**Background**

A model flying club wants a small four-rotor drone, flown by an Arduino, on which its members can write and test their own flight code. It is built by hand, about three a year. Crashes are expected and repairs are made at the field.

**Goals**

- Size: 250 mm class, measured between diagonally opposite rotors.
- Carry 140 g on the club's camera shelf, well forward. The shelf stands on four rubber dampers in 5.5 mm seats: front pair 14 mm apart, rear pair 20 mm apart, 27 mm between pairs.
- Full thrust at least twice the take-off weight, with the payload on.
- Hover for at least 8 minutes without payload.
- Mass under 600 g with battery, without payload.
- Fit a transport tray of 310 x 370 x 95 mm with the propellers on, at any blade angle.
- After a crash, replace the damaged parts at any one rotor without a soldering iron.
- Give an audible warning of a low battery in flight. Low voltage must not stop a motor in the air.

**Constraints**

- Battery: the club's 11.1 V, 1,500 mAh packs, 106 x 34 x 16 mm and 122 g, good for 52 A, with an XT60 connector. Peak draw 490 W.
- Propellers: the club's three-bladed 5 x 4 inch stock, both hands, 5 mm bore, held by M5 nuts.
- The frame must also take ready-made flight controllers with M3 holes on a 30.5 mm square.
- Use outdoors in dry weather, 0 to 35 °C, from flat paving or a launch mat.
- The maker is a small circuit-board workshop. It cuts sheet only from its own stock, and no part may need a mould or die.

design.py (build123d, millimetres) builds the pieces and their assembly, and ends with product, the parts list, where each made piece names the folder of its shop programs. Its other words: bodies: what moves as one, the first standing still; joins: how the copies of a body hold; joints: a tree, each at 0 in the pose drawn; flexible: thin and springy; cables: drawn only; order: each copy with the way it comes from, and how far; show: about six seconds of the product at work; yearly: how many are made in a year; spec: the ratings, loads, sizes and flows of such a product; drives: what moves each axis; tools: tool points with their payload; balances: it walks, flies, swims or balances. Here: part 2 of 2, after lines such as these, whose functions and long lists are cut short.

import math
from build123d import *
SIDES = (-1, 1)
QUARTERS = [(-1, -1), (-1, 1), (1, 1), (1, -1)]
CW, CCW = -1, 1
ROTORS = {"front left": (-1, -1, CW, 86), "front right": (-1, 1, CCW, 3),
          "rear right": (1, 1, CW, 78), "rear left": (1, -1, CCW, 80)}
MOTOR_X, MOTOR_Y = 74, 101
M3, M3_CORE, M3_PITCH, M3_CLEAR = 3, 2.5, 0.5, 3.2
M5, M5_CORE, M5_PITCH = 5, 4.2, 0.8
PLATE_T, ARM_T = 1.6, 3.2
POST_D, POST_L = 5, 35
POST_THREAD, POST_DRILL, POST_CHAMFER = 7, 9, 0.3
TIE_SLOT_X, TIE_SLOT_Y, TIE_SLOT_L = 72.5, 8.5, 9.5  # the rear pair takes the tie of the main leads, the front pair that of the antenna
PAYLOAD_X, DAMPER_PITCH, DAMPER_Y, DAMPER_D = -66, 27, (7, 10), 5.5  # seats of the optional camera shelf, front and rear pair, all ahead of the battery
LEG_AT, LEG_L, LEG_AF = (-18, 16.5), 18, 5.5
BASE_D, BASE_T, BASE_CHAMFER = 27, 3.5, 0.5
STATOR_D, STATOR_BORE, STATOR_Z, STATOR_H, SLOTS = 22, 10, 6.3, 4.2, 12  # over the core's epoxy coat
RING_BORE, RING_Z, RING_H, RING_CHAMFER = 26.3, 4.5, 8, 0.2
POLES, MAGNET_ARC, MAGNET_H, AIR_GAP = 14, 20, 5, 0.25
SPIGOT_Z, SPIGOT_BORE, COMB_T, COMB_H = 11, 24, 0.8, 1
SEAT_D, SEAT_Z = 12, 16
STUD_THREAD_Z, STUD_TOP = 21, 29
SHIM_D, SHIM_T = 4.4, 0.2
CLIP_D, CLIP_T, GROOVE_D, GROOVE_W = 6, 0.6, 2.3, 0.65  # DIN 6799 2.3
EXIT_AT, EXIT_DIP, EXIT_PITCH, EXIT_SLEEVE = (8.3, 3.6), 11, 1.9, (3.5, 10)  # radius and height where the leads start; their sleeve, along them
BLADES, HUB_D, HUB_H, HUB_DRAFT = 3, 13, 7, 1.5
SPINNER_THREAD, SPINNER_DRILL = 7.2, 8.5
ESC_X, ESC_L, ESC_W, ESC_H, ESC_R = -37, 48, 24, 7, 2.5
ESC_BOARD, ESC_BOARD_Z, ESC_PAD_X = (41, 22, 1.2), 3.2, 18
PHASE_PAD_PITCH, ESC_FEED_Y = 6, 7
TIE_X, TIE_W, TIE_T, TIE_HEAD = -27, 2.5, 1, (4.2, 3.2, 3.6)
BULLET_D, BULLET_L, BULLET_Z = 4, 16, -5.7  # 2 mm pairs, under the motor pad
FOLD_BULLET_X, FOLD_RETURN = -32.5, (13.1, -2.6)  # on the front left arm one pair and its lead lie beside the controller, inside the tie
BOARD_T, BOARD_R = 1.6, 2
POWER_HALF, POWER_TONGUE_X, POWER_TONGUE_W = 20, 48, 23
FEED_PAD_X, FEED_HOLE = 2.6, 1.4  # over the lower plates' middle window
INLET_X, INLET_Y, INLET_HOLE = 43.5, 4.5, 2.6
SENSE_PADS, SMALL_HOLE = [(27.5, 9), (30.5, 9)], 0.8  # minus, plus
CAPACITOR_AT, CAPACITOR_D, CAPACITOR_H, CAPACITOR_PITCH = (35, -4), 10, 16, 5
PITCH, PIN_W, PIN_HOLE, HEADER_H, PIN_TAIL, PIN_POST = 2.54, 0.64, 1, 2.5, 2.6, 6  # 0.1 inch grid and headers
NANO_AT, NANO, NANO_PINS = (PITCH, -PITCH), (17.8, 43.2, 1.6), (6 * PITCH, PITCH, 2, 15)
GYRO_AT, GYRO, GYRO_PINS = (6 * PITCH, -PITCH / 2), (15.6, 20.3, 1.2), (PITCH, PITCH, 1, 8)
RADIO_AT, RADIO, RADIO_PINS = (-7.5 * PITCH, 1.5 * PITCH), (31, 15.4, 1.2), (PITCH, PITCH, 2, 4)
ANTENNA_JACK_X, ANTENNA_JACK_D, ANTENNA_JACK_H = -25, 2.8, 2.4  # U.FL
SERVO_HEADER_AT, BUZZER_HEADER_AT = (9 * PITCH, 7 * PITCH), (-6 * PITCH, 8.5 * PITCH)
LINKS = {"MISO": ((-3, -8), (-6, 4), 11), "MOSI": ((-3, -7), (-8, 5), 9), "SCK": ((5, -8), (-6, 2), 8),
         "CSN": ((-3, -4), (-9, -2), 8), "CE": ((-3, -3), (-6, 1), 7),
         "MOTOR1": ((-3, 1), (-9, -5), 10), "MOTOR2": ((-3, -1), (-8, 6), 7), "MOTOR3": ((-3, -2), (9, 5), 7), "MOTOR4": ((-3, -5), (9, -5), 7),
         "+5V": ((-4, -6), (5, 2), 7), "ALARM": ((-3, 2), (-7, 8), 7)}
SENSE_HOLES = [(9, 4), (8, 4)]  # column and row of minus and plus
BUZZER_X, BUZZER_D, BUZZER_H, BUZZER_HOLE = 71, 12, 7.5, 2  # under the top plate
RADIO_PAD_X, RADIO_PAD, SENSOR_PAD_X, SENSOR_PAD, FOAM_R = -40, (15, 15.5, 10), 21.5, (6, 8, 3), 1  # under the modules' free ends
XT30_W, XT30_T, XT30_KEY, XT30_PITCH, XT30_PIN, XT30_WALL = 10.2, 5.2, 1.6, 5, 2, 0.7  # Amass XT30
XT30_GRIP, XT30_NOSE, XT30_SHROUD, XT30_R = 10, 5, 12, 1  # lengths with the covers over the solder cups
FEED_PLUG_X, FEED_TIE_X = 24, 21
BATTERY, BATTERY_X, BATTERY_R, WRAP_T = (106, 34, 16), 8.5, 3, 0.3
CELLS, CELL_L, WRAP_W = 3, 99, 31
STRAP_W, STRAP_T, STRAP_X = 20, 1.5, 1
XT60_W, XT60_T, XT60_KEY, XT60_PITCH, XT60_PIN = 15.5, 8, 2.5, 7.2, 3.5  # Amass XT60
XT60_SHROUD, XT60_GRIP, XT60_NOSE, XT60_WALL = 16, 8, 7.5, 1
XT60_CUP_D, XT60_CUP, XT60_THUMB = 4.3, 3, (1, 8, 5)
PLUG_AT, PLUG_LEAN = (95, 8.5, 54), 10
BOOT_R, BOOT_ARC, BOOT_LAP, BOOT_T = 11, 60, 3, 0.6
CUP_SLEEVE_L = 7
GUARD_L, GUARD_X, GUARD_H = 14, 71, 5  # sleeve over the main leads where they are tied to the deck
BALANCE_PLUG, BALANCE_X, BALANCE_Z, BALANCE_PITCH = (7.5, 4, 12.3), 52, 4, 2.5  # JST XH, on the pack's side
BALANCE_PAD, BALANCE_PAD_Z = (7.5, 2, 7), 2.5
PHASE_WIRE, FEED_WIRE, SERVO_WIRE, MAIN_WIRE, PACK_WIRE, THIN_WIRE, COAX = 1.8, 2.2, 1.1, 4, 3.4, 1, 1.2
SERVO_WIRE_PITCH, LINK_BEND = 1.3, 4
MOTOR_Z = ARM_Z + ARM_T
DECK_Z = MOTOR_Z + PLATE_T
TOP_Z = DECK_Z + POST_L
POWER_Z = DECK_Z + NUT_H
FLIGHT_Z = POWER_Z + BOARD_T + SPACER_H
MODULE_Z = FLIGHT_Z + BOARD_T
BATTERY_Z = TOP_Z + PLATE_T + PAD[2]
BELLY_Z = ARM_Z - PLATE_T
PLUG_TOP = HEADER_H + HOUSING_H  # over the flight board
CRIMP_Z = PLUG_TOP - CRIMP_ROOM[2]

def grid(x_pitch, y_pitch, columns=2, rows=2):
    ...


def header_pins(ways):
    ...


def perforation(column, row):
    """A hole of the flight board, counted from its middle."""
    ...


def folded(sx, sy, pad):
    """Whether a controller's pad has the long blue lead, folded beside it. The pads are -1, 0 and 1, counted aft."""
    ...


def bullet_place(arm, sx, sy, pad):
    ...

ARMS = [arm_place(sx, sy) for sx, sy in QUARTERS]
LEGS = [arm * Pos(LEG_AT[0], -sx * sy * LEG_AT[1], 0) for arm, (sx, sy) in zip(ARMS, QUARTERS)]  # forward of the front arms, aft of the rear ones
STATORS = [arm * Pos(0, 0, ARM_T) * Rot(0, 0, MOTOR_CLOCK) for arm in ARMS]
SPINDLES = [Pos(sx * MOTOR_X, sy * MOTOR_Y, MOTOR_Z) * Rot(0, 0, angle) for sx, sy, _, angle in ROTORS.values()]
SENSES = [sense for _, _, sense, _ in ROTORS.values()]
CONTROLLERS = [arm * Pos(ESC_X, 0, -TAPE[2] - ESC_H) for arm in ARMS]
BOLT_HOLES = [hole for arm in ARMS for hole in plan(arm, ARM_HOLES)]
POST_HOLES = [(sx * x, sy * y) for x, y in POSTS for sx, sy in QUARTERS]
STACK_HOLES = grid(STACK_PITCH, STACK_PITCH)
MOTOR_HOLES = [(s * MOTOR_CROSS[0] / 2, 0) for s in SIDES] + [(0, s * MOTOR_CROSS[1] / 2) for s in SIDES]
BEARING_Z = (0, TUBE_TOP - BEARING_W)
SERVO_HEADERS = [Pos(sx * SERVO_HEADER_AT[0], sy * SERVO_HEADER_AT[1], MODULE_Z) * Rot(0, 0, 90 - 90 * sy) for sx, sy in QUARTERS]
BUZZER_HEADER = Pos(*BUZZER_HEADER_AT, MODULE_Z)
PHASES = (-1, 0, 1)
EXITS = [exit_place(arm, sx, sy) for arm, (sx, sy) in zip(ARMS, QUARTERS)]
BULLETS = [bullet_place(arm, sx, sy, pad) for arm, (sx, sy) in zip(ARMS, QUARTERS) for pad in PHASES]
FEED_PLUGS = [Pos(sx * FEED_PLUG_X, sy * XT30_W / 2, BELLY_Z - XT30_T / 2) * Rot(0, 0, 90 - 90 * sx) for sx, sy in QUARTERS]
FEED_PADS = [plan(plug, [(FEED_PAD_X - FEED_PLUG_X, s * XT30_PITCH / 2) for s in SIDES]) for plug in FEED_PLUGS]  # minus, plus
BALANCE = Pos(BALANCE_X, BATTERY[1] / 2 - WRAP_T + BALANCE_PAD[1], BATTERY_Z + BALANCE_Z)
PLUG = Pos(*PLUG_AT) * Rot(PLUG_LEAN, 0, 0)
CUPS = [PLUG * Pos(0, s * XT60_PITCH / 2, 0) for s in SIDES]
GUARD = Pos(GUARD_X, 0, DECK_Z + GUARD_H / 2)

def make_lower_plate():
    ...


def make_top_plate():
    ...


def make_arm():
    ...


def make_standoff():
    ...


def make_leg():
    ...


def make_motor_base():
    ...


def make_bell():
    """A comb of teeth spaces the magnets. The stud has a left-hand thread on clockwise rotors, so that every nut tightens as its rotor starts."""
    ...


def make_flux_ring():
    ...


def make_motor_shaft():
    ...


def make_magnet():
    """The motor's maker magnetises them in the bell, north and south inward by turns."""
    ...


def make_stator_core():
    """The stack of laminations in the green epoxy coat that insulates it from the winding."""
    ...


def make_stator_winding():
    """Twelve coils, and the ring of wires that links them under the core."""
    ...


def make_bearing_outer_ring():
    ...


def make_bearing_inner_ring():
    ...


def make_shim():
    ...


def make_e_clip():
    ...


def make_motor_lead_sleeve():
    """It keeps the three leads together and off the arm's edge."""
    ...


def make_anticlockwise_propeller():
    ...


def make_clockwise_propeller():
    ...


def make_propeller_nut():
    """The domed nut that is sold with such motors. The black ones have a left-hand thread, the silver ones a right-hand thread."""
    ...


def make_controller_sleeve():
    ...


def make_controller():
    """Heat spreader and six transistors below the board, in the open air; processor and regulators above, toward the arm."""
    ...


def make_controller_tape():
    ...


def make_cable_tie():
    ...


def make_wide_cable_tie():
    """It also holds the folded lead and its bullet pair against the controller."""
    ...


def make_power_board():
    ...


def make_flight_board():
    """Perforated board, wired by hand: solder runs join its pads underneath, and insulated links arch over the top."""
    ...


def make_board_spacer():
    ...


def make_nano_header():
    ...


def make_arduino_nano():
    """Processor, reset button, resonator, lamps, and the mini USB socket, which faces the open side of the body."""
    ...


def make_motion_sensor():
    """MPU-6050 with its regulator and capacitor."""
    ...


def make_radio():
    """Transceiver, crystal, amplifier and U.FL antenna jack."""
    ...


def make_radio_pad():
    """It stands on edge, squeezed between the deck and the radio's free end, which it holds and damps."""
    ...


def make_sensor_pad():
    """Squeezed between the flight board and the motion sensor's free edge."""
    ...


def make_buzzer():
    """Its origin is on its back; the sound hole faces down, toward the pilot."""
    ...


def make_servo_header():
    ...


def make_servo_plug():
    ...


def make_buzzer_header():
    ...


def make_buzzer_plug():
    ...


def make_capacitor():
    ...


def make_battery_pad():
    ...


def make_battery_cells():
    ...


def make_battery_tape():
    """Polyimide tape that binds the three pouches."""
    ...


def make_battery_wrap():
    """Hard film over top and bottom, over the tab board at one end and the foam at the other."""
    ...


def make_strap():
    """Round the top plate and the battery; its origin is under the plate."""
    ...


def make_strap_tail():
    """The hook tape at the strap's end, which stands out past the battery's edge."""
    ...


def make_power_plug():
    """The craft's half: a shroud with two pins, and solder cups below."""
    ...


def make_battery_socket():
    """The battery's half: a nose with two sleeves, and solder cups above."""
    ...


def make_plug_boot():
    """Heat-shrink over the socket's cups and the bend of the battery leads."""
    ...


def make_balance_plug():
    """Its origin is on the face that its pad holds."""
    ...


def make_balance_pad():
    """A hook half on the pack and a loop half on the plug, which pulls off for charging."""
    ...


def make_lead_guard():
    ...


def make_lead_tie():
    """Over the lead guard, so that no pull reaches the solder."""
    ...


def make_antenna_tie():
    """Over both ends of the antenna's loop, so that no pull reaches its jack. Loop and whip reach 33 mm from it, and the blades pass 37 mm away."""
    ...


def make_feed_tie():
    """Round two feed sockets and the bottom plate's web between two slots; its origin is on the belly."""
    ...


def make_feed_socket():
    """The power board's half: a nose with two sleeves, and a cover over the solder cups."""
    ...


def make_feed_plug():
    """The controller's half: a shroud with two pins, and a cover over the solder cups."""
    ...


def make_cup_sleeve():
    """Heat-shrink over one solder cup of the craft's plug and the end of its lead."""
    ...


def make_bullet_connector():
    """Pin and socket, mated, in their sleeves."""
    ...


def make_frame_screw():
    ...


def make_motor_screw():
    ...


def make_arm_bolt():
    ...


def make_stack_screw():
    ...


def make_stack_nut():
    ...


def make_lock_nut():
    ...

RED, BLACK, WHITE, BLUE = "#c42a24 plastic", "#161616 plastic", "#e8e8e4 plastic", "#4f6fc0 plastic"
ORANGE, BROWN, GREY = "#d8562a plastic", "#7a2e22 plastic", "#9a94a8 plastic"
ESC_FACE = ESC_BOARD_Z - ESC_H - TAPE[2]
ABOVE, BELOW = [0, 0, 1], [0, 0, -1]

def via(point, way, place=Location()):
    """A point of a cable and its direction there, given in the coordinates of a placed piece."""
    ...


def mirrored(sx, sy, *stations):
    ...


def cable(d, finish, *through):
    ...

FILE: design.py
# The way of a phase lead, by the motor's lead and the controller's pad that it joins: points and directions along the arm, aft and up
FRONT_LOOPS = {(-1, -1): [((22, -4, -4.5), (-0.8, -0.4, -1))], (0, 0): [((21, 0.5, -5.5), (-1, 0, -0.9))], (1, 1): [((22, 4.5, -4), (-0.7, 0.4, -1))],
               (-1, 0): [((21, -1.5, -5.5), (-1, 0.1, -1))], (0, -1): [((23, -2, -6.5), (-1, -0.7, -1))],
               "folded": [((23.5, 5.5, -1), (0, 0.7, -1)), ((16, 11, -6.8), (-1, 0.35, 0)), ((-8, 14, -7), (-1, 0, 0))]}
REAR_LOOPS = {(-1, -1): [((11, 21.5, 0), (0.9, -1, -0.3))], (0, 0): [((8.5, 23, -2), (1, -0.6, -0.1))], (1, 1): [((6, 26, -2), (1, -0.3, -0.5))],
              (-1, 0): [((7.5, 23.5, 1.5), (1, -0.1, -0.5))], (0, -1): [((12, 23, -3), (1, -1, -0.6))]}
FOLD = [((-46, 19.5, -5), (0, 1, 0.15)), ((-36.5, 23.4, -3.6), (1, -1, 0.15)), ((TIE_X, *FOLD_RETURN), (1, -0.3, 0)),
        ((-13, 17, -3), (1, 0, -0.1)), ((-7.4, 11.5, -4.4), (0, -1, -0.2))]
PADS_OF_LEADS = {CCW: (-1, 0, 1), CW: (0, -1, 1)}  # led straight, a motor turns anticlockwise; two crossed leads reverse it


def phase_leads(arm, start, sx, sy, sense):
    """From the winding through its sleeve and round the motor pad to three bullet pairs, and from those to the controller."""
    def run(stations):
        return [via((x, -sy * aft, z), (u, -sy * v, w), arm) for (x, aft, z), (u, v, w) in stations]

    leads = []
    for lead, pad in zip(PHASES, PADS_OF_LEADS[sense]):
        bullet, fold = bullet_place(arm, sx, sy, pad), FOLD if folded(sx, sy, pad) else []
        sleeve = [via((x, -sy * lead * EXIT_PITCH, 0), (1, 0, 0), start) for x in (0, EXIT_SLEEVE[1])]
        loop = (FRONT_LOOPS if sx < 0 else REAR_LOOPS)["folded" if fold else (lead, pad)]
        mouth = [((ESC_X + x, pad * PHASE_PAD_PITCH, ESC_FACE - PHASE_WIRE / 2), (-1, 0, 0)) for x in (ESC_L / 2, ESC_PAD_X)]
        leads.append(cable(PHASE_WIRE, BLACK, *sleeve, *run(loop), via((BULLET_L / 2, 0, 0), (-1, 0, 0), bullet)))
        leads.append(cable(PHASE_WIRE, BLUE if fold else BLACK, via((-BULLET_L / 2, 0, 0), (-1, 0, 0), bullet), *run(fold + mouth)))
    return leads


def feed_leads(arm, plug, pads, sx, sy):
    """From the power board down through the middle window to a socket under the belly, and from its plug to the controller. Plus is on +Y of plug and arm."""
    leads, z, bend = [], ESC_FACE - FEED_WIRE / 2, 3 * FEED_WIRE
    for s, pad, finish in zip(SIDES, pads, (BLACK, RED)):
        pin, inner = s * XT30_PITCH / 2, s == sx * sy
        leads.append(cable(FEED_WIRE, finish, via((*pad, POWER_Z), (0, 0, -1)), via((FEED_PAD_X - FEED_PLUG_X, pin, bend), (0, 0, -1), plug),
                           *[via((x, pin, 0), (1, 0, 0), plug) for x in (FEED_PAD_X - FEED_PLUG_X + bend, -XT30_GRIP)]))
        leads.append(cable(FEED_WIRE, finish, via((XT30_SHROUD, pin, 0), (1, 0, 0), plug),
                           *mirrored(sx, sy, ((44, 16, 11.6), (0.05, 1, -0.1)) if inner else ((52, 17, 12.1), (0.35, 1, 0))),
                           *[via((ESC_X - x, s * ESC_FEED_Y, z), (1, 0, 0), arm) for x in (ESC_L / 2, ESC_PAD_X)]))
    return leads


# The way of a servo lead from its controller to the arch over its plug, in one quarter: points and directions of its middle wire
FRONT_SERVO_WAY = [((46, 36.5, 15), (-1, -0.1, 0.1)), ((33, 33, 22), (-0.3, -0.3, 1)), ((30, 27, 39), (-0.1, -0.1, 1))]
REAR_SERVO_WAY = [((61, 35, 15.2), (1, -0.4, 0.1)), ((69, 30, 21), (0, -0.4, 1)), ((57, 25, 31), (-1, -0.1, 0.5)), ((38, 24, 43), (-1, 0, 1))]
SLACK_SERVO_WAY = [((44, 34.5, 14), (-1, -0.2, 0)), ((14, 25, 13.5), (-1, 0, 0)), ((8, 27, 20), (0.6, 0, 1)), ((28, 26, 31), (0.7, -0.1, 1)), ((30, 24.5, 42), (-0.1, -0.1, 1))]


def servo_leads(arm, header, sx, sy):
    """Pulse, 5 V and ground, from the controller up the side of the body to the flight board. The front left pulse wire hangs slack along the deck."""
    leads = []
    for k, (_, pin), finish in zip(PHASES, header_pins(3), (ORANGE, RED, BROWN) if sx > 0 else (WHITE, GREY, BLACK)):
        way = [((x, y + k * SERVO_WIRE_PITCH, z), along) for (x, y, z), along in (REAR_SERVO_WAY if sx > 0 else FRONT_SERVO_WAY)]
        arch = ((SERVO_HEADER_AT[0] + 3, SERVO_HEADER_AT[1] + pin + 3.5, MODULE_Z + PLUG_TOP + 4.5), (-1, -1, 0))
        leads.append(cable(SERVO_WIRE, finish,
                           *[via((ESC_X - x, -sy * k * SERVO_WIRE_PITCH, ESC_FACE - SERVO_WIRE / 2), (-1, 0, 0), arm) for x in (ESC_PAD_X, ESC_L / 2)],
                           *mirrored(sx, sy, *(SLACK_SERVO_WAY if (sx, sy, k) == (-1, -1, -1) else way), arch),
                           *[via((0, pin, z), (0, 0, -1), header) for z in (PLUG_TOP, CRIMP_Z)]))
    return leads


def board_link(start, end, height, finish):
    """A wire that rises from one hole of the flight board, runs level, and drops into another."""
    a, b = (Vector(*perforation(*hole), MODULE_Z) for hole in (start, end))
    along, top, knee = (b - a).normalized(), Vector(0, 0, height), Vector(0, 0, height - LINK_BEND)
    return cable(THIN_WIRE, finish, via(a, ABOVE), via(a + knee, ABOVE), via(a + top + along * LINK_BEND, along),
                 via(b + top - along * LINK_BEND, along), via(b + knee, BELOW), via(b, BELOW))


def board_links():
    finishes = {"MISO": WHITE, "MOSI": GREY, "SCK": GREY, "CSN": WHITE, "CE": WHITE, "+5V": RED}
    return [board_link(*link, finishes.get(net, BLACK)) for net, link in LINKS.items()]


def buzzer_leads():
    z, under_strap = TOP_Z - 3.5, TOP_Z - STRAP_T - THIN_WIRE
    return [cable(THIN_WIRE, finish, *[via((0, pin, height), ABOVE, BUZZER_HEADER) for height in (CRIMP_Z, PLUG_TOP)],
                  via((BUZZER_HEADER_AT[0] + 3, BUZZER_HEADER_AT[1] + pin - 1.5, under_strap), (1, -0.5, 0)), via((29, 6 + 0.7 * pin, z), (1, -0.25, 0)),
                  via((BUZZER_X - BUZZER_D / 2, 0.7 * pin, z), (1, 0, 0)))
            for (_, pin), finish in zip(header_pins(2), (RED, BLACK))]


def sense_leads():
    """From the power board up past the motion sensor and over into the flight board, one arch inside the other."""
    leads = []
    for pad, hole, finish in zip(SENSE_PADS, SENSE_HOLES, (BLACK, RED)):
        x, y = perforation(*hole)
        knee, r = MODULE_Z + 5, (pad[0] + 1.5 - x) / 2
        leads.append(cable(THIN_WIRE, finish, via((*pad, POWER_Z + BOARD_T), ABOVE), via((x + 2 * r, y + 0.5, knee), ABOVE),
                           via((x + r, y + 0.3, knee + r), (-1, 0, 0)), via((x, y, knee), BELOW), via((x, y, MODULE_Z), BELOW)))
    return leads


def battery_leads():
    end, deck = BATTERY_X + BATTERY[0] / 2, POWER_Z + BOARD_T + MAIN_WIRE / 2
    bend = PLUG * Pos(-BOOT_R, 0, XT60_SHROUD + XT60_GRIP)
    leads = []
    for s, cup, finish in zip(SIDES, CUPS, (RED, BLACK)):
        across = s * XT60_PITCH / 2
        leads.append(cable(PACK_WIRE, finish, via((end, 9 + 2 * s, BATTERY_Z + 11), (1, 0, 0.7)),
                           *[via((BOOT_R, across, 0), (0, 0, -1), bend * Rot(0, -angle, 0)) for angle in (90, BOOT_ARC, 5)]))
        leads.append(cable(MAIN_WIRE, finish, *[via((0, 0, -z), (0, 0, -1), cup) for z in (XT60_CUP, CUP_SLEEVE_L)],
                           via((PLUG_AT[0] - 1.5, 8 + across, 36), (-0.3, -0.4, -0.9)),
                           *[via((x, s * MAIN_WIRE / 2, 0), (-1, 0, 0), GUARD) for x in (GUARD_L / 2, -GUARD_L / 2)],
                           *[via((x, s * y, deck), (-1, 0.15 * s, 0)) for x, y in ((POWER_TONGUE_X, INLET_Y - 0.7), (INLET_X, INLET_Y))]))
    for (height, _), finish in zip(grid(BALANCE_PITCH, 0, CELLS + 1, 1), (BLACK, BLUE, WHITE, RED)):
        _, y, z = BALANCE.position + Vector(0, BALANCE_PLUG[1] / 2, height)
        leads.append(cable(THIN_WIRE, finish, via((end, 12, BATTERY_Z + 5.5 + height / 2), (1, 0, 0)), via((end + 4.3, 16.3, z + 0.7 - height / 4), (0, 1, -0.15)),
                           via((end, y, z), (-1, 0, 0)), via((BALANCE_X + BALANCE_PLUG[0] / 2, y, z), (-1, 0, 0))))
    return leads


def antenna():
    """From the radio's jack down through its tie, out at the nose in a loop and back through the same tie, behind which its 31 mm whip stands free."""
    jack, tied = (RADIO_AT[0] + ANTENNA_JACK_X - 1.4, RADIO_AT[1], MODULE_Z + HEADER_H + RADIO[2] + 1.6), DECK_Z + COAX / 2
    return cable(COAX, BLACK, via(jack, (-1, 0, 0)), *[via((-TIE_SLOT_X + x, -2, tied), (-1, 0, 0)) for x in (TIE_W, -TIE_W)],
                 via((-95, -9, 36), (-1, -0.4, 0.4)), via((-101, -12, 32), (0, -0.2, -1)), via((-91, -10, 24.1), (1, 0.4, -0.15)),
                 *[via((-TIE_SLOT_X + x, -2 - COAX, tied), (1, 0, 0)) for x in (-TIE_W, TIE_W)],
                 via((-61, -5.5, 27), (1, -0.4, 1)), via((-53, -9, 45), (0.3, -0.1, 1)))


# Copies by name

def copies(piece, first, last=None):
    return [f"{piece}-{n}" for n in range(first, (last or first) + 1)]


def share(piece, n, each):
    """The copies that belong to arm n, counted from 1."""
    return copies(piece, each * (n - 1) + 1, each * n)


def handed(n):
    """Bell, propeller and nut of rotor n."""
    sense = SENSES[n - 1]
    k = SENSES[:n].count(sense)
    hand, colour = ("Clockwise", "Black") if sense == CW else ("Anticlockwise", "Silver")
    return f"{hand} bell-{k}", f"{hand} propeller-{k}", f"{colour} propeller nut-{k}"


def put(names, way=None, travel=None, **more):
    step = {"put": [names] if isinstance(names, str) else names, **more}
    return {**step, "from": way, "travel": travel} if way else step


FOUR = range(1, 5)
SLEEVES = ["Red controller sleeve-1", "Red controller sleeve-2", "Yellow controller sleeve-1", "Black controller sleeve-1"]
MODULES = [*copies("Nano header", 1, 2), "Motion sensor-1", "Radio-1"]
HEADERS = copies("Servo header", 1, 4) + ["Buzzer header-1"]
PLUGS = copies("Servo plug", 1, 4) + ["Buzzer plug-1"]
ARM_TIES = ["Wide cable tie-1", *copies("Cable tie", 1, 3)]
BULLET_PAIRS = [["Bullet connector-1", "Bullet connector-2", "Blue bullet connector-1"], *[copies("Bullet connector", 3 * k, 3 * k + 2) for k in (1, 2, 3)]]
CUP_SLEEVES = ["Red cup sleeve-1", "Black cup sleeve-1"]


def motor_rotor(n):
    return [handed(n)[0], f"Flux ring-{n}", f"Motor shaft-{n}", f"Shim-{n}", f"E-clip-{n}", *share("Magnet", n, POLES), *share("Bearing inner ring", n, 2)]


def motor_stator(n):
    return [f"Motor base-{n}", f"Stator core-{n}", f"Stator winding-{n}", *share("Bearing outer ring", n, 2)]


def arm_joins(n):
    tie, (sx, _) = ARM_TIES[n - 1], QUARTERS[n - 1]
    return [[f"Controller tape-{n}", f"Arm-{n}", "glue"], [SLEEVES[n - 1], f"Controller tape-{n}", "glue"],
            [tie, f"Arm-{n}", "tie"], [tie, SLEEVES[n - 1], "tie"],
            [f"Feed tie-{SIDES.index(sx) + 1}", f"Feed socket-{n}", "tie"], [f"Feed plug-{n}", f"Feed socket-{n}", "press"]]


def motor_steps(n):
    return [put(motor_stator(n) + motor_rotor(n), ABOVE, 15), put(f"Motor lead sleeve-{n}", via((0, 0, 0), (1, 0, 0), EXITS[n - 1])[2], 10),
            put(share("Motor screw", n, 4), BELOW, 10)]


def controller_steps(n):
    return [put(f"Controller tape-{n}", BELOW, 10), put([f"Speed controller-{n}", SLEEVES[n - 1]], BELOW, 15),
            put(BULLET_PAIRS[n - 1], BELOW, 10), put(ARM_TIES[n - 1], in_place="tied")]


def thread(male, d, pitch, z0, z1, x=0, y=0):
    return {"male": male, "d": d, "pitch": pitch, "from": [x, y, z0], "to": [x, y, z1]}


LAMINATE = {"material": "FR4", "finish": "#303334 plastic"}
MOTOR = "brushless outrunner motor 2204, 2300 rpm/V, 11.1 V 130 W, 25 g, balanced, in pairs with left- and right-hand M5 stud"
BELL = {"bought": MOTOR, "material": "aluminium 7075-T6", "finish": "#1a1a1c anodised", "grams": 3.9}
STUD, SPINNER = thread(True, M5, M5_PITCH, STUD_THREAD_Z, STUD_TOP), thread(False, M5, M5_PITCH, 0, SPINNER_THREAD)
PROPELLER = {"material": "PC", "finish": "#3c4446 plastic", "grams": 3}
PROPELLER_NUT = {"material": "aluminium 6061-T6", "grams": 0.8}
NANO_MODULE = "Arduino Nano module with its pin headers, ATmega328P 16 MHz, 5 V 0.2 W"
CONTROLLER = "brushless speed controller 20 A, 2 to 3 cells, multirotor firmware that never cuts off on low voltage, with 5 V 2 A regulator"
BULLET = {"bought": "bullet connector pair 2 mm, 20 A, sleeved", "grams": 0.6}
PACK = "lithium polymer battery 3S 11.1 V 1500 mAh 35C, with 25 mm balance lead"
STRAP = "hook and loop battery strap 20 x 200"
TIE = {"bought": "cable tie 2.5 x 100", "material": "PA6", "finish": BLACK, "flexible": True, "grams": 0.3}
CUP_SLEEVE = {"bought": "heat-shrink sleeve 6 mm", "material": "LDPE", "flexible": True, "grams": 0.05}


if __name__ == "__main__":
    flip = Rot(180, 0, 0)
    lower_plate, arm, leg, standoff, spacer = make_lower_plate(), make_arm(), make_leg(), make_standoff(), make_board_spacer()
    base, core, winding, lead_sleeve = make_motor_base(), make_stator_core(), make_stator_winding(), make_motor_lead_sleeve()
    outer_ring, inner_ring = make_bearing_outer_ring(), make_bearing_inner_ring()
    bell, flux_ring, magnet, shaft, shim, clip = make_bell(), make_flux_ring(), make_magnet(), make_motor_shaft(), make_shim(), make_e_clip()
    cw_propeller, ccw_propeller, propeller_nut = make_clockwise_propeller(), make_anticlockwise_propeller(), make_propeller_nut()
    controller, sleeve, tape, tie = make_controller(), make_controller_sleeve(), make_controller_tape(), make_cable_tie()
    bullet, feed_tie = make_bullet_connector(), make_feed_tie()
    servo_header, servo_plug, feed_socket, feed_plug = make_servo_header(), make_servo_plug(), make_feed_socket(), make_feed_plug()
    frame_screw, motor_screw, arm_bolt, stack_screw = make_frame_screw(), make_motor_screw(), make_arm_bolt(), make_stack_screw()
    lock_nut, stack_nut, cup_sleeve, nano_header = make_lock_nut(), make_stack_nut(), make_cup_sleeve(), make_nano_header()
    cw, ccw = ([spindle for spindle, sense in zip(SPINDLES, SENSES) if sense == hand] for hand in (CW, CCW))
    battery = Pos(BATTERY_X, 0, BATTERY_Z)
    assembly = Compound(children=[
        Pos(0, 0, MOTOR_Z) * lower_plate,  # Lower plate-1
        Pos(0, 0, BELLY_Z) * lower_plate,  # Lower plate-2
        Pos(0, 0, TOP_Z) * make_top_plate(),  # Top plate-1
        *[place * (Pos(0, 0, ARM_T) * flip * arm if sx * sy > 0 else arm) for place, (sx, sy) in zip(ARMS, QUARTERS)],  # Arm
        *[Pos(x, y, DECK_Z) * standoff for x, y in POST_HOLES],  # Standoff
        *[Pos(x, y, MOTOR_Z) * flip * frame_screw for x, y in POST_HOLES],  # Frame screw
        *[Pos(x, y, TOP_Z + PLATE_T) * frame_screw for x, y in POST_HOLES],  # Frame screw
        *[Pos(x, y, BELLY_Z) * flip * arm_bolt for x, y in BOLT_HOLES],  # Arm bolt
        *[Pos(x, y, DECK_Z) * lock_nut for x, y in BOLT_HOLES],  # Lock nut
        *[place * Pos(0, 0, -LEG_L) * leg for place in LEGS],  # Leg
        *[place * Pos(0, 0, ARM_T) * arm_bolt for place in LEGS],  # Arm bolt
        *[place * base for place in STATORS],  # Motor base
        *[place * Pos(0, 0, STATOR_Z) * core for place in STATORS],  # Stator core
        *[place * Pos(0, 0, STATOR_Z) * winding for place in STATORS],  # Stator winding
        *[place * Pos(sum(EXIT_SLEEVE) / 2, 0, 0) * lead_sleeve for place in EXITS],  # Motor lead sleeve
        *[place * Pos(0, 0, z) * outer_ring for place in STATORS for z in BEARING_Z],  # Bearing outer ring
        *[place * Pos(0, 0, z) * inner_ring for place in SPINDLES for z in BEARING_Z],  # Bearing inner ring
        *[place * Pos(x, y, -ARM_T) * flip * motor_screw for place in STATORS for x, y in MOTOR_HOLES],  # Motor screw
        *[place * bell for place in cw],  # Clockwise bell
        *[place * bell for place in ccw],  # Anticlockwise bell
        *[place * Pos(0, 0, RING_Z) * flux_ring for place in SPINDLES],  # Flux ring
        *[place * Pos(0, 0, SPIGOT_Z - MAGNET_H) * Rot(0, 0, k * 360 / POLES) * magnet for place in SPINDLES for k in range(POLES)],  # Magnet
        *[place * shaft for place in SPINDLES],  # Motor shaft
        *[place * Pos(0, 0, -SHIM_T) * shim for place in SPINDLES],  # Shim
        *[place * Pos(0, 0, -SHIM_T - CLIP_T) * clip for place in SPINDLES],  # E-clip
        *[place * Pos(0, 0, SEAT_Z) * cw_propeller for place in cw],  # Clockwise propeller
        *[place * Pos(0, 0, SEAT_Z) * ccw_propeller for place in ccw],  # Anticlockwise propeller
        *[place * Pos(0, 0, SEAT_Z + HUB_H) * propeller_nut for place in cw],  # Black propeller nut
        *[place * Pos(0, 0, SEAT_Z + HUB_H) * propeller_nut for place in ccw],  # Silver propeller nut
        *[place * controller for place in CONTROLLERS],  # Speed controller
        *[place * sleeve for place in CONTROLLERS[:2]],  # Red controller sleeve
        CONTROLLERS[2] * sleeve,  # Yellow controller sleeve-1
        CONTROLLERS[3] * sleeve,  # Black controller sleeve-1
        *[place * Pos(0, 0, ESC_H) * tape for place in CONTROLLERS],  # Controller tape
        *[place * Pos(TIE_X, 0, 0) * tie for place in ARMS[1:]],  # Cable tie
        ARMS[0] * Pos(TIE_X, 0, 0) * Rot(0, 0, 180) * make_wide_cable_tie(),  # Wide cable tie-1
        *[place * bullet for place in BULLETS[:2] + BULLETS[3:]],  # Bullet connector
        BULLETS[2] * bullet,  # Blue bullet connector-1
        *[place * feed_socket for place in FEED_PLUGS],  # Feed socket
        *[place * feed_plug for place in FEED_PLUGS],  # Feed plug
        *[Pos(s * FEED_TIE_X, 0, BELLY_Z) * feed_tie for s in SIDES],  # Feed tie
        *[Pos(x, y, MOTOR_Z) * flip * stack_screw for x, y in STACK_HOLES],  # Stack screw
        *[Pos(x, y, DECK_Z) * stack_nut for x, y in STACK_HOLES],  # Stack nut
        *[Pos(x, y, MODULE_Z) * lock_nut for x, y in STACK_HOLES],  # Lock nut
        *[Pos(x, y, POWER_Z + BOARD_T) * spacer for x, y in STACK_HOLES],  # Board spacer
        Pos(0, 0, POWER_Z) * make_power_board(),  # Power board-1
        Pos(*CAPACITOR_AT, POWER_Z + BOARD_T) * make_capacitor(),  # Capacitor-1
        Pos(0, 0, FLIGHT_Z) * make_flight_board(),  # Flight board-1
        *[Pos(NANO_AT[0] + s * NANO_PINS[0] / 2, NANO_AT[1], MODULE_Z) * nano_header for s in SIDES],  # Nano header
        Pos(*NANO_AT, MODULE_Z + HEADER_H) * make_arduino_nano(),  # Arduino Nano-1
        Pos(*GYRO_AT, MODULE_Z) * make_motion_sensor(),  # Motion sensor-1
        Pos(*RADIO_AT, MODULE_Z) * make_radio(),  # Radio-1
        Pos(RADIO_PAD_X, RADIO_AT[1] + RADIO_PAD[2] / 2, DECK_Z + RADIO_PAD[1] / 2) * Rot(90, 0, 0) * make_radio_pad(),  # Radio pad-1
        Pos(SENSOR_PAD_X, GYRO_AT[1], MODULE_Z) * make_sensor_pad(),  # Sensor pad-1
        Pos(-TIE_SLOT_X, 0, MOTOR_Z) * make_antenna_tie(),  # Antenna tie-1
        *[place * servo_header for place in SERVO_HEADERS],  # Servo header
        *[place * Pos(0, 0, HEADER_H) * servo_plug for place in SERVO_HEADERS],  # Servo plug
        BUZZER_HEADER * make_buzzer_header(),  # Buzzer header-1
        BUZZER_HEADER * Pos(0, 0, HEADER_H) * make_buzzer_plug(),  # Buzzer plug-1
        Pos(BUZZER_X, 0, TOP_Z) * make_buzzer(),  # Buzzer-1
        Pos(BATTERY_X, 0, TOP_Z + PLATE_T) * make_battery_pad(),  # Battery pad-1
        battery * make_battery_wrap(),  # Battery wrap-1
        battery * make_battery_tape(),  # Battery tape-1
        battery * make_battery_cells(),  # Battery cells-1
        Pos(STRAP_X, 0, TOP_Z) * make_strap(),  # Strap-1
        Pos(STRAP_X, -BATTERY[1] / 2, BATTERY_Z + BATTERY[2] + STRAP_T) * make_strap_tail(),  # Strap tail-1
        PLUG * make_power_plug(),  # Power plug-1
        PLUG * Pos(0, 0, XT60_SHROUD) * make_battery_socket(),  # Battery socket-1
        PLUG * Pos(0, 0, XT60_SHROUD + XT60_GRIP) * make_plug_boot(),  # Plug boot-1
        CUPS[0] * cup_sleeve,  # Red cup sleeve-1
        CUPS[1] * cup_sleeve,  # Black cup sleeve-1
        GUARD * make_lead_guard(),  # Lead guard-1
        Pos(TIE_SLOT_X, 0, MOTOR_Z) * make_lead_tie(),  # Lead tie-1
        BALANCE * Pos(0, 0, BALANCE_PAD_Z) * make_balance_pad(),  # Balance pad-1
        BALANCE * make_balance_plug(),  # Balance plug-1
    ])

product = {
    "name": "DIY Arduino quadcopter, 250 mm class",
    "yearly": 3,
    "balances": True,
    "pieces": {
        "Lower plate": {"folder": "lower_plate", **LAMINATE},
        "Top plate": {"folder": "top_plate", **LAMINATE},
        "Arm": {"folder": "arm", **LAMINATE},
        "Power board": {"folder": "power_board", "material": "FR4", "finish": "#1c1c1c plastic"},
        "Flight board": {"folder": "flight_board", "material": "FR4", "finish": "#8a6a3c plastic"},
        "Battery pad": {"folder": "battery_pad", "material": "foam", "finish": "black rubber"},
        "Controller tape": {"folder": "controller_tape", "material": "foam", "finish": "black rubber"},
        "Radio pad": {"folder": "radio_pad", "material": "foam", "finish": "black rubber"},
        "Sensor pad": {"folder": "sensor_pad", "material": "foam", "finish": "black rubber"},
        "Standoff": {"bought": "round aluminium standoff 5 x 35, tapped M3 at both ends", "material": "aluminium 6061-T6", "finish": "#a8201a anodised", "grams": 1.5,
                     "threads": [thread(False, M3, M3_PITCH, 0, POST_THREAD), thread(False, M3, M3_PITCH, POST_L, POST_L - POST_THREAD)]},
        "Black propeller nut": {"bought": "domed propeller nut M5, left-hand", **PROPELLER_NUT, "finish": "#1a1a1c anodised", "threads": [{**SPINNER, "left": True}]},
        "Silver propeller nut": {"bought": "domed propeller nut M5, right-hand", **PROPELLER_NUT, "finish": "aluminium", "threads": [SPINNER]},
        "Board spacer": {"bought": "nylon spacer 6 x 7, bore 3.2", "material": "PA6", "finish": BLACK, "grams": 0.16},
        "Leg": {"bought": "hexagonal nylon standoff 5.5 x 18, tapped M3 right through", "material": "PA6", "finish": BLACK, "grams": 0.4,
                "threads": [thread(False, M3, M3_PITCH, 0, LEG_L)]},
        "Motor base": {"bought": MOTOR, "material": "aluminium 7075-T6", "finish": "#1a1a1c anodised", "grams": 3,
                       "threads": [thread(False, M3, M3_PITCH, 0, BASE_T, x, y) for x, y in MOTOR_HOLES]},
        "Stator core": {"bought": MOTOR, "finish": "#4c6a48 paint", "grams": 4.6},
        "Stator winding": {"bought": MOTOR, "material": "copper", "finish": "copper", "grams": 3.6},
        "Bearing outer ring": {"bought": MOTOR, "finish": "steel", "grams": 0.6},
        "Bearing inner ring": {"bought": MOTOR, "finish": "steel", "grams": 0.2},
        "Clockwise bell": {**BELL, "threads": [{**STUD, "left": True}]},
        "Anticlockwise bell": {**BELL, "threads": [STUD]},
        "Flux ring": {"bought": MOTOR, "finish": "blackened steel", "grams": 3.8},
        "Magnet": {"bought": MOTOR, "finish": "chrome", "grams": 0.25},
        "Motor shaft": {"bought": MOTOR, "finish": "stainless steel", "grams": 0.9},
        "Shim": {"bought": MOTOR, "finish": "brass", "grams": 0.01},
        "E-clip": {"bought": MOTOR, "finish": "blackened steel", "grams": 0.08},
        "Motor lead sleeve": {"bought": "heat-shrink sleeve 5 mm", "material": "LDPE", "finish": BLACK, "flexible": True, "grams": 0.05},
        "Clockwise propeller": {"bought": "propeller 5 x 4 inch, three blades, clockwise, 5 mm bore, balanced", **PROPELLER},
        "Anticlockwise propeller": {"bought": "propeller 5 x 4 inch, three blades, anticlockwise, 5 mm bore, balanced", **PROPELLER},
        "Speed controller": {"bought": CONTROLLER, "finish": "#24502f plastic", "grams": 10},
        "Red controller sleeve": {"bought": CONTROLLER, "finish": "#c23a30 plastic", "grams": 1},
        "Yellow controller sleeve": {"bought": CONTROLLER, "finish": "#d8cf52 plastic", "grams": 1},
        "Black controller sleeve": {"bought": CONTROLLER, "finish": BLACK, "grams": 1},
        "Cable tie": TIE,
        "Wide cable tie": TIE,
        "Lead tie": TIE,
        "Feed tie": TIE,
        "Antenna tie": TIE,
        "Bullet connector": {**BULLET, "finish": BLACK},
        "Blue bullet connector": {**BULLET, "finish": BLUE},
        "Feed socket": {"bought": "XT30 socket, female, 15 A, with cup cover", "finish": BLACK, "grams": 0.9},
        "Feed plug": {"bought": "XT30 plug, male, 15 A, with cup cover", "finish": BLACK, "grams": 0.9},
        "Capacitor": {"bought": "electrolytic capacitor 470 uF 25 V low ESR 10 x 16", "finish": "#b07a28 plastic", "grams": 1.8},
        "Arduino Nano": {"bought": NANO_MODULE, "finish": "#17405e plastic", "grams": 4.4},
        "Nano header": {"bought": NANO_MODULE, "finish": "tin", "grams": 0.8},
        "Motion sensor": {"bought": "GY-521 gyro and accelerometer module, MPU-6050, 5 V 0.02 W", "finish": "#1c4590 plastic", "grams": 2},
        "Radio": {"bought": "nRF24L01+ PA LNA radio module 2.4 GHz, 3.3 V 0.15 W, with U.FL wire antenna", "finish": BLACK, "grams": 3},
        "Servo header": {"bought": "pin header 1 x 3, 2.54 mm, 3 A", "finish": BLACK, "grams": 0.2},
        "Servo plug": {"bought": "servo plug, 3 ways, 2.54 mm, 3 A", "finish": BLACK, "grams": 0.4},
        "Buzzer header": {"bought": "pin header 1 x 2, 2.54 mm, 3 A", "finish": BLACK, "grams": 0.1},
        "Buzzer plug": {"bought": "crimp plug, 2 ways, 2.54 mm, 3 A", "finish": BLACK, "grams": 0.3},
        "Buzzer": {"bought": "active piezo buzzer 12 mm, 5 V 0.04 W, 85 dB, with leads and adhesive back", "finish": BLACK, "grams": 1.6},
        "Battery cells": {"bought": PACK, "finish": "aluminium", "grams": 113},
        "Battery tape": {"bought": PACK, "finish": "#c79a48 plastic", "grams": 2},
        "Battery wrap": {"bought": PACK, "finish": "#d8261c plastic", "grams": 7},
        "Balance plug": {"bought": "JST XHP-4 balance plug", "finish": WHITE, "grams": 0.4},
        "Balance pad": {"bought": "self-adhesive hook and loop pair 7.5 x 7", "material": "fabric", "finish": BLACK, "grams": 0.1},
        "Power plug": {"bought": "XT60 plug, male, 60 A", "finish": "#f0dc78 plastic", "grams": 3.4},
        "Battery socket": {"bought": "XT60 socket, female, 60 A", "finish": "#f0dc78 plastic", "grams": 3.4},
        "Plug boot": {"bought": "heat-shrink sleeve 16 mm", "material": "LDPE", "finish": "#ecd878 plastic", "flexible": True, "grams": 0.5},
        "Red cup sleeve": {**CUP_SLEEVE, "finish": RED},
        "Black cup sleeve": {**CUP_SLEEVE, "finish": BLACK},
        "Lead guard": {"bought": "heat-shrink sleeve 10 mm", "material": "LDPE", "finish": "#303334 plastic", "flexible": True, "grams": 0.3},
        "Strap": {"bought": STRAP, "material": "fabric", "finish": "#3f62b4 plastic", "grams": 2.5},
        "Strap tail": {"bought": STRAP, "material": "fabric", "finish": "#222826 plastic", "grams": 0.6},
        "Frame screw": {"bought": "ISO7380 M3x6 with locking patch"},
        "Motor screw": {"bought": "ISO7380 M3x6 with locking patch"},
        "Arm bolt": {"bought": "ISO7380 M3x12"},
        "Stack screw": {"bought": "ISO7380 M3x20"},
        "Lock nut": {"bought": "ISO10511 M3", "finish": "blackened steel"},
        "Stack nut": {"bought": "ISO4032 M3", "finish": "blackened steel"},
    },
    "bodies": {"frame": ["Lower plate-1"], **{f"{name} rotor": [*motor_rotor(n), *handed(n)[1:]] for n, name in enumerate(ROTORS, 1)}},

    "joins": [*[join for n in FOUR for join in arm_joins(n)], ["Wide cable tie-1", "Blue bullet connector-1", "tie"],
              *[[part, "Flight board-1", "solder"] for part in MODULES + HEADERS], ["Capacitor-1", "Power board-1", "solder"],
              *[["Arduino Nano-1", header, "solder"] for header in copies("Nano header", 1, 2)],
              *[[plug, header, "press"] for plug, header in zip(PLUGS, HEADERS)],
              ["Battery pad-1", "Top plate-1", "glue"], ["Strap-1", "Top plate-1", "tie"], ["Strap-1", "Battery wrap-1", "tie"],
              ["Lead tie-1", "Lower plate-1", "tie"], ["Lead tie-1", "Lead guard-1", "tie"], ["Antenna tie-1", "Lower plate-1", "tie"],
              *[[tie, "Lower plate-2", "tie"] for tie in copies("Feed tie", 1, 2)],
              ["Radio pad-1", "Lower plate-1", "glue"], ["Radio pad-1", "Radio-1", "glue"],
              ["Sensor pad-1", "Flight board-1", "glue"], ["Sensor pad-1", "Motion sensor-1", "glue"], ["Buzzer-1", "Top plate-1", "glue"],
              ["Balance pad-1", "Battery tape-1", "glue"], ["Balance plug-1", "Balance pad-1", "glue"],
              ["Battery socket-1", "Power plug-1", "press"], ["Plug boot-1", "Battery socket-1", "press"],
              *[[sleeve, "Power plug-1", "press"] for sleeve in CUP_SLEEVES]],
    "joints": [{"name": name, "type": "hinge", "on": "frame", "moves": f"{name} rotor", "at": [sx * MOTOR_X, sy * MOTOR_Y, MOTOR_Z + STATOR_Z], "axis": [0, 0, 1]}
               for name, (sx, sy, _, _) in ROTORS.items()],
    # 0.00415 N m an ampere. The motor gives its rated torque at 20,100 rpm and 7.5 A, and its peak at 16,300 rpm and 11.5 A.
    # These propellers hover the craft at 9,400 rpm and hold full throttle to 16,800 rpm, where each lifts 4 N on 0.043 N m.
    # Their wash cools the motors through the bells' windows, by about 0.6 W/K: 5 W lost in a hover, up to 40 W for a pack's two minutes at full throttle.
    # Each propeller is driven by friction: its nut, tightened to 0.3 N m, holds 0.5 N m and presses the hub with 12 MPa.
    "drives": [{"joint": name, "by": [f"Stator winding-{n}", f"Flux ring-{n}"], "rated": 0.03, "peak": 0.048, "speed": 20100 * 6, "brake": False}
               for n, name in enumerate(ROTORS, 1)],
    # A load 30 mm long stands 6.5 mm clear of the battery there. With it the front rotors hover at 1.9 N and the rear ones at 1.3 N.
    "tools": [{"on": "Top plate-1", "at": [PAYLOAD_X, 0, TOP_Z + PLATE_T], "payload_kg": 0.14}],
    # Rails:
    #   11.1 V, 7 A in a hover and 46 A at most: battery (52 A), 14 AWG leads, XT60 pair, 13 AWG leads, 60 A fuse F1 on the power board.
    #   5 V, 0.16 A of 2 A: regulator of the front left controller, its servo lead, flight board J1. J2 to J4 leave that pin open.
    #   3.3 V, 0.12 A at most: regulator U1 on the flight board, for the radio alone.
    # Motors: each has its own 20 A controller, fed from the power board by two 18 AWG leads and an XT30 pair, and takes three 20 AWG
    #   phase leads from it by bullet pairs. All controllers are set alike; two leads cross at the front left and the rear right motor.
    #   Pulses come by the servo leads: front left D3 at J1, front right D5 at J2, rear right D6 at J3, rear left D9 at J4.
    # Sensors: gyro and accelerometer on I2C (A4, A5) and radio on SPI (D7, D8, D11 to D13), both soldered to the flight board;
    #   battery volts by 0.25 A fuse F2, the sense lead, soldered in at J5, and a divider to pin A3. The balance lead serves the charger.
    # Buzzer: pin D2 gives its 8 mA by J6 and the buzzer lead, and lights the lamp. It beeps under 10.5 V, with over a minute of hover left,
    #   and sounds steadily under 10 V. Nothing cuts a motor in the air: the pack has no protection chip, the controllers run on
    #   through the sag to 8.8 V of a full-throttle climb, and the pack is unplugged after flight.
    # There is no brake, encoder, fan or stop button: the firmware disarms by stick or on loss of signal, and pulling the XT60 cuts all drives.
    "cables": [*[lead for place, start, (sx, sy, sense, _) in zip(ARMS, EXITS, ROTORS.values()) for lead in phase_leads(place, start, sx, sy, sense)],
               *[lead for place, plug, pads, (sx, sy) in zip(ARMS, FEED_PLUGS, FEED_PADS, QUARTERS) for lead in feed_leads(place, plug, pads, sx, sy)],
               *[lead for place, header, (sx, sy) in zip(ARMS, SERVO_HEADERS, QUARTERS) for lead in servo_leads(place, header, sx, sy)],
               *board_links(), *sense_leads(), *buzzer_leads(), *battery_leads(), antenna()],
    "order": [
        put("Lower plate-1"), put(copies("Frame screw", 1, 8), BELOW, 10), put(copies("Standoff", 1, 8), ABOVE, 10),
        put(copies("Stack screw", 1, 4), BELOW, 22), put(copies("Stack nut", 1, 4), ABOVE, 20),
        put(copies("Arm", 1, 4), BELOW, 10), put("Lower plate-2", BELOW, 10),
        put(copies("Arm bolt", 1, 16), BELOW, 15), put(copies("Lock nut", 1, 16), ABOVE, 10),
        put(copies("Leg", 1, 4), BELOW, 10), put(copies("Arm bolt", 17, 20), ABOVE, 15),
        *[step for n in FOUR for step in motor_steps(n)],
        *[step for n in FOUR for step in controller_steps(n)],
        # The power board's leads are soldered on the bench; the feed sockets drop through the middle window and are tied under the belly
        {"group": "power", "steps": [put("Power board-1"), put("Capacitor-1", ABOVE, 10)]}, put("@power", ABOVE, 40),
        put("Lead guard-1", ABOVE, 40), put("Lead tie-1", in_place="tied"),
        *[put(f"Feed socket-{n}", BELOW, 10) for n in FOUR], put(copies("Feed tie", 1, 2), in_place="tied"),
        *[put(f"Feed plug-{n}", path=[[sx * (XT30_NOSE + 1), 0, 0], [0, 0, -10]]) for n, (sx, _) in enumerate(QUARTERS, 1)],
        put(copies("Board spacer", 1, 4), ABOVE, 15), put("Radio pad-1", ABOVE, 40),
        {"group": "flight", "steps": [put("Flight board-1"), put("Sensor pad-1", ABOVE, 10), put(["Arduino Nano-1", *MODULES, *HEADERS], ABOVE, 10)]}, put("@flight", ABOVE, 35),
        put(copies("Lock nut", 17, 20), ABOVE, 15), put(PLUGS, ABOVE, 10), put("Antenna tie-1", in_place="tied"),
        {"group": "top", "steps": [put("Top plate-1"), put("Buzzer-1", BELOW, 10)]}, put("@top", ABOVE, 15),
        put(copies("Frame screw", 9, 16), ABOVE, 10), put("Battery pad-1", ABOVE, 10),
        put(["Battery wrap-1", "Battery tape-1", "Battery cells-1"], ABOVE, 15), put("Balance pad-1", [0, 1, 0], 10), put("Balance plug-1", [0, 1, 0], 10),
        put(["Strap-1", "Strap tail-1"], in_place="tied"),
        put([handed(n)[1] for n in FOUR], ABOVE, 20), put([handed(n)[2] for n in FOUR], ABOVE, 12),
        {"group": "craft end", "steps": [put("Power plug-1"), put(CUP_SLEEVES, via((0, 0, 0), BELOW, PLUG)[2], 10)]}, put("@craft end", [1, 0, 0], 20),
        {"group": "battery end", "steps": [put("Battery socket-1"), put("Plug boot-1", ABOVE, 10)]}, put("@battery end", via((0, 0, 0), ABOVE, PLUG)[2], 15)],
    "show": [*[{"move": {name: 360 * sense}, "seconds": 0.5} for name, (_, _, sense, _) in ROTORS.items()],
             {"move": {name: 1080 * sense for name, (_, _, sense, _) in ROTORS.items()}, "seconds": 1.5, "steady": True},
             {"move": {name: 3600 * sense for name, (_, _, sense, _) in ROTORS.items()}, "seconds": 2.5, "steady": True}],
    "spec": {"grams": 490, "volts": 11.1, "watts": 490, "mates": [["Lower plate-1", "holes 30.5"], ["Anticlockwise bell-1", "M5"]],
             "loads": [{"on": handed(n)[0], "newtons": 4.4, "way": ABOVE} for n in FOUR]},
}
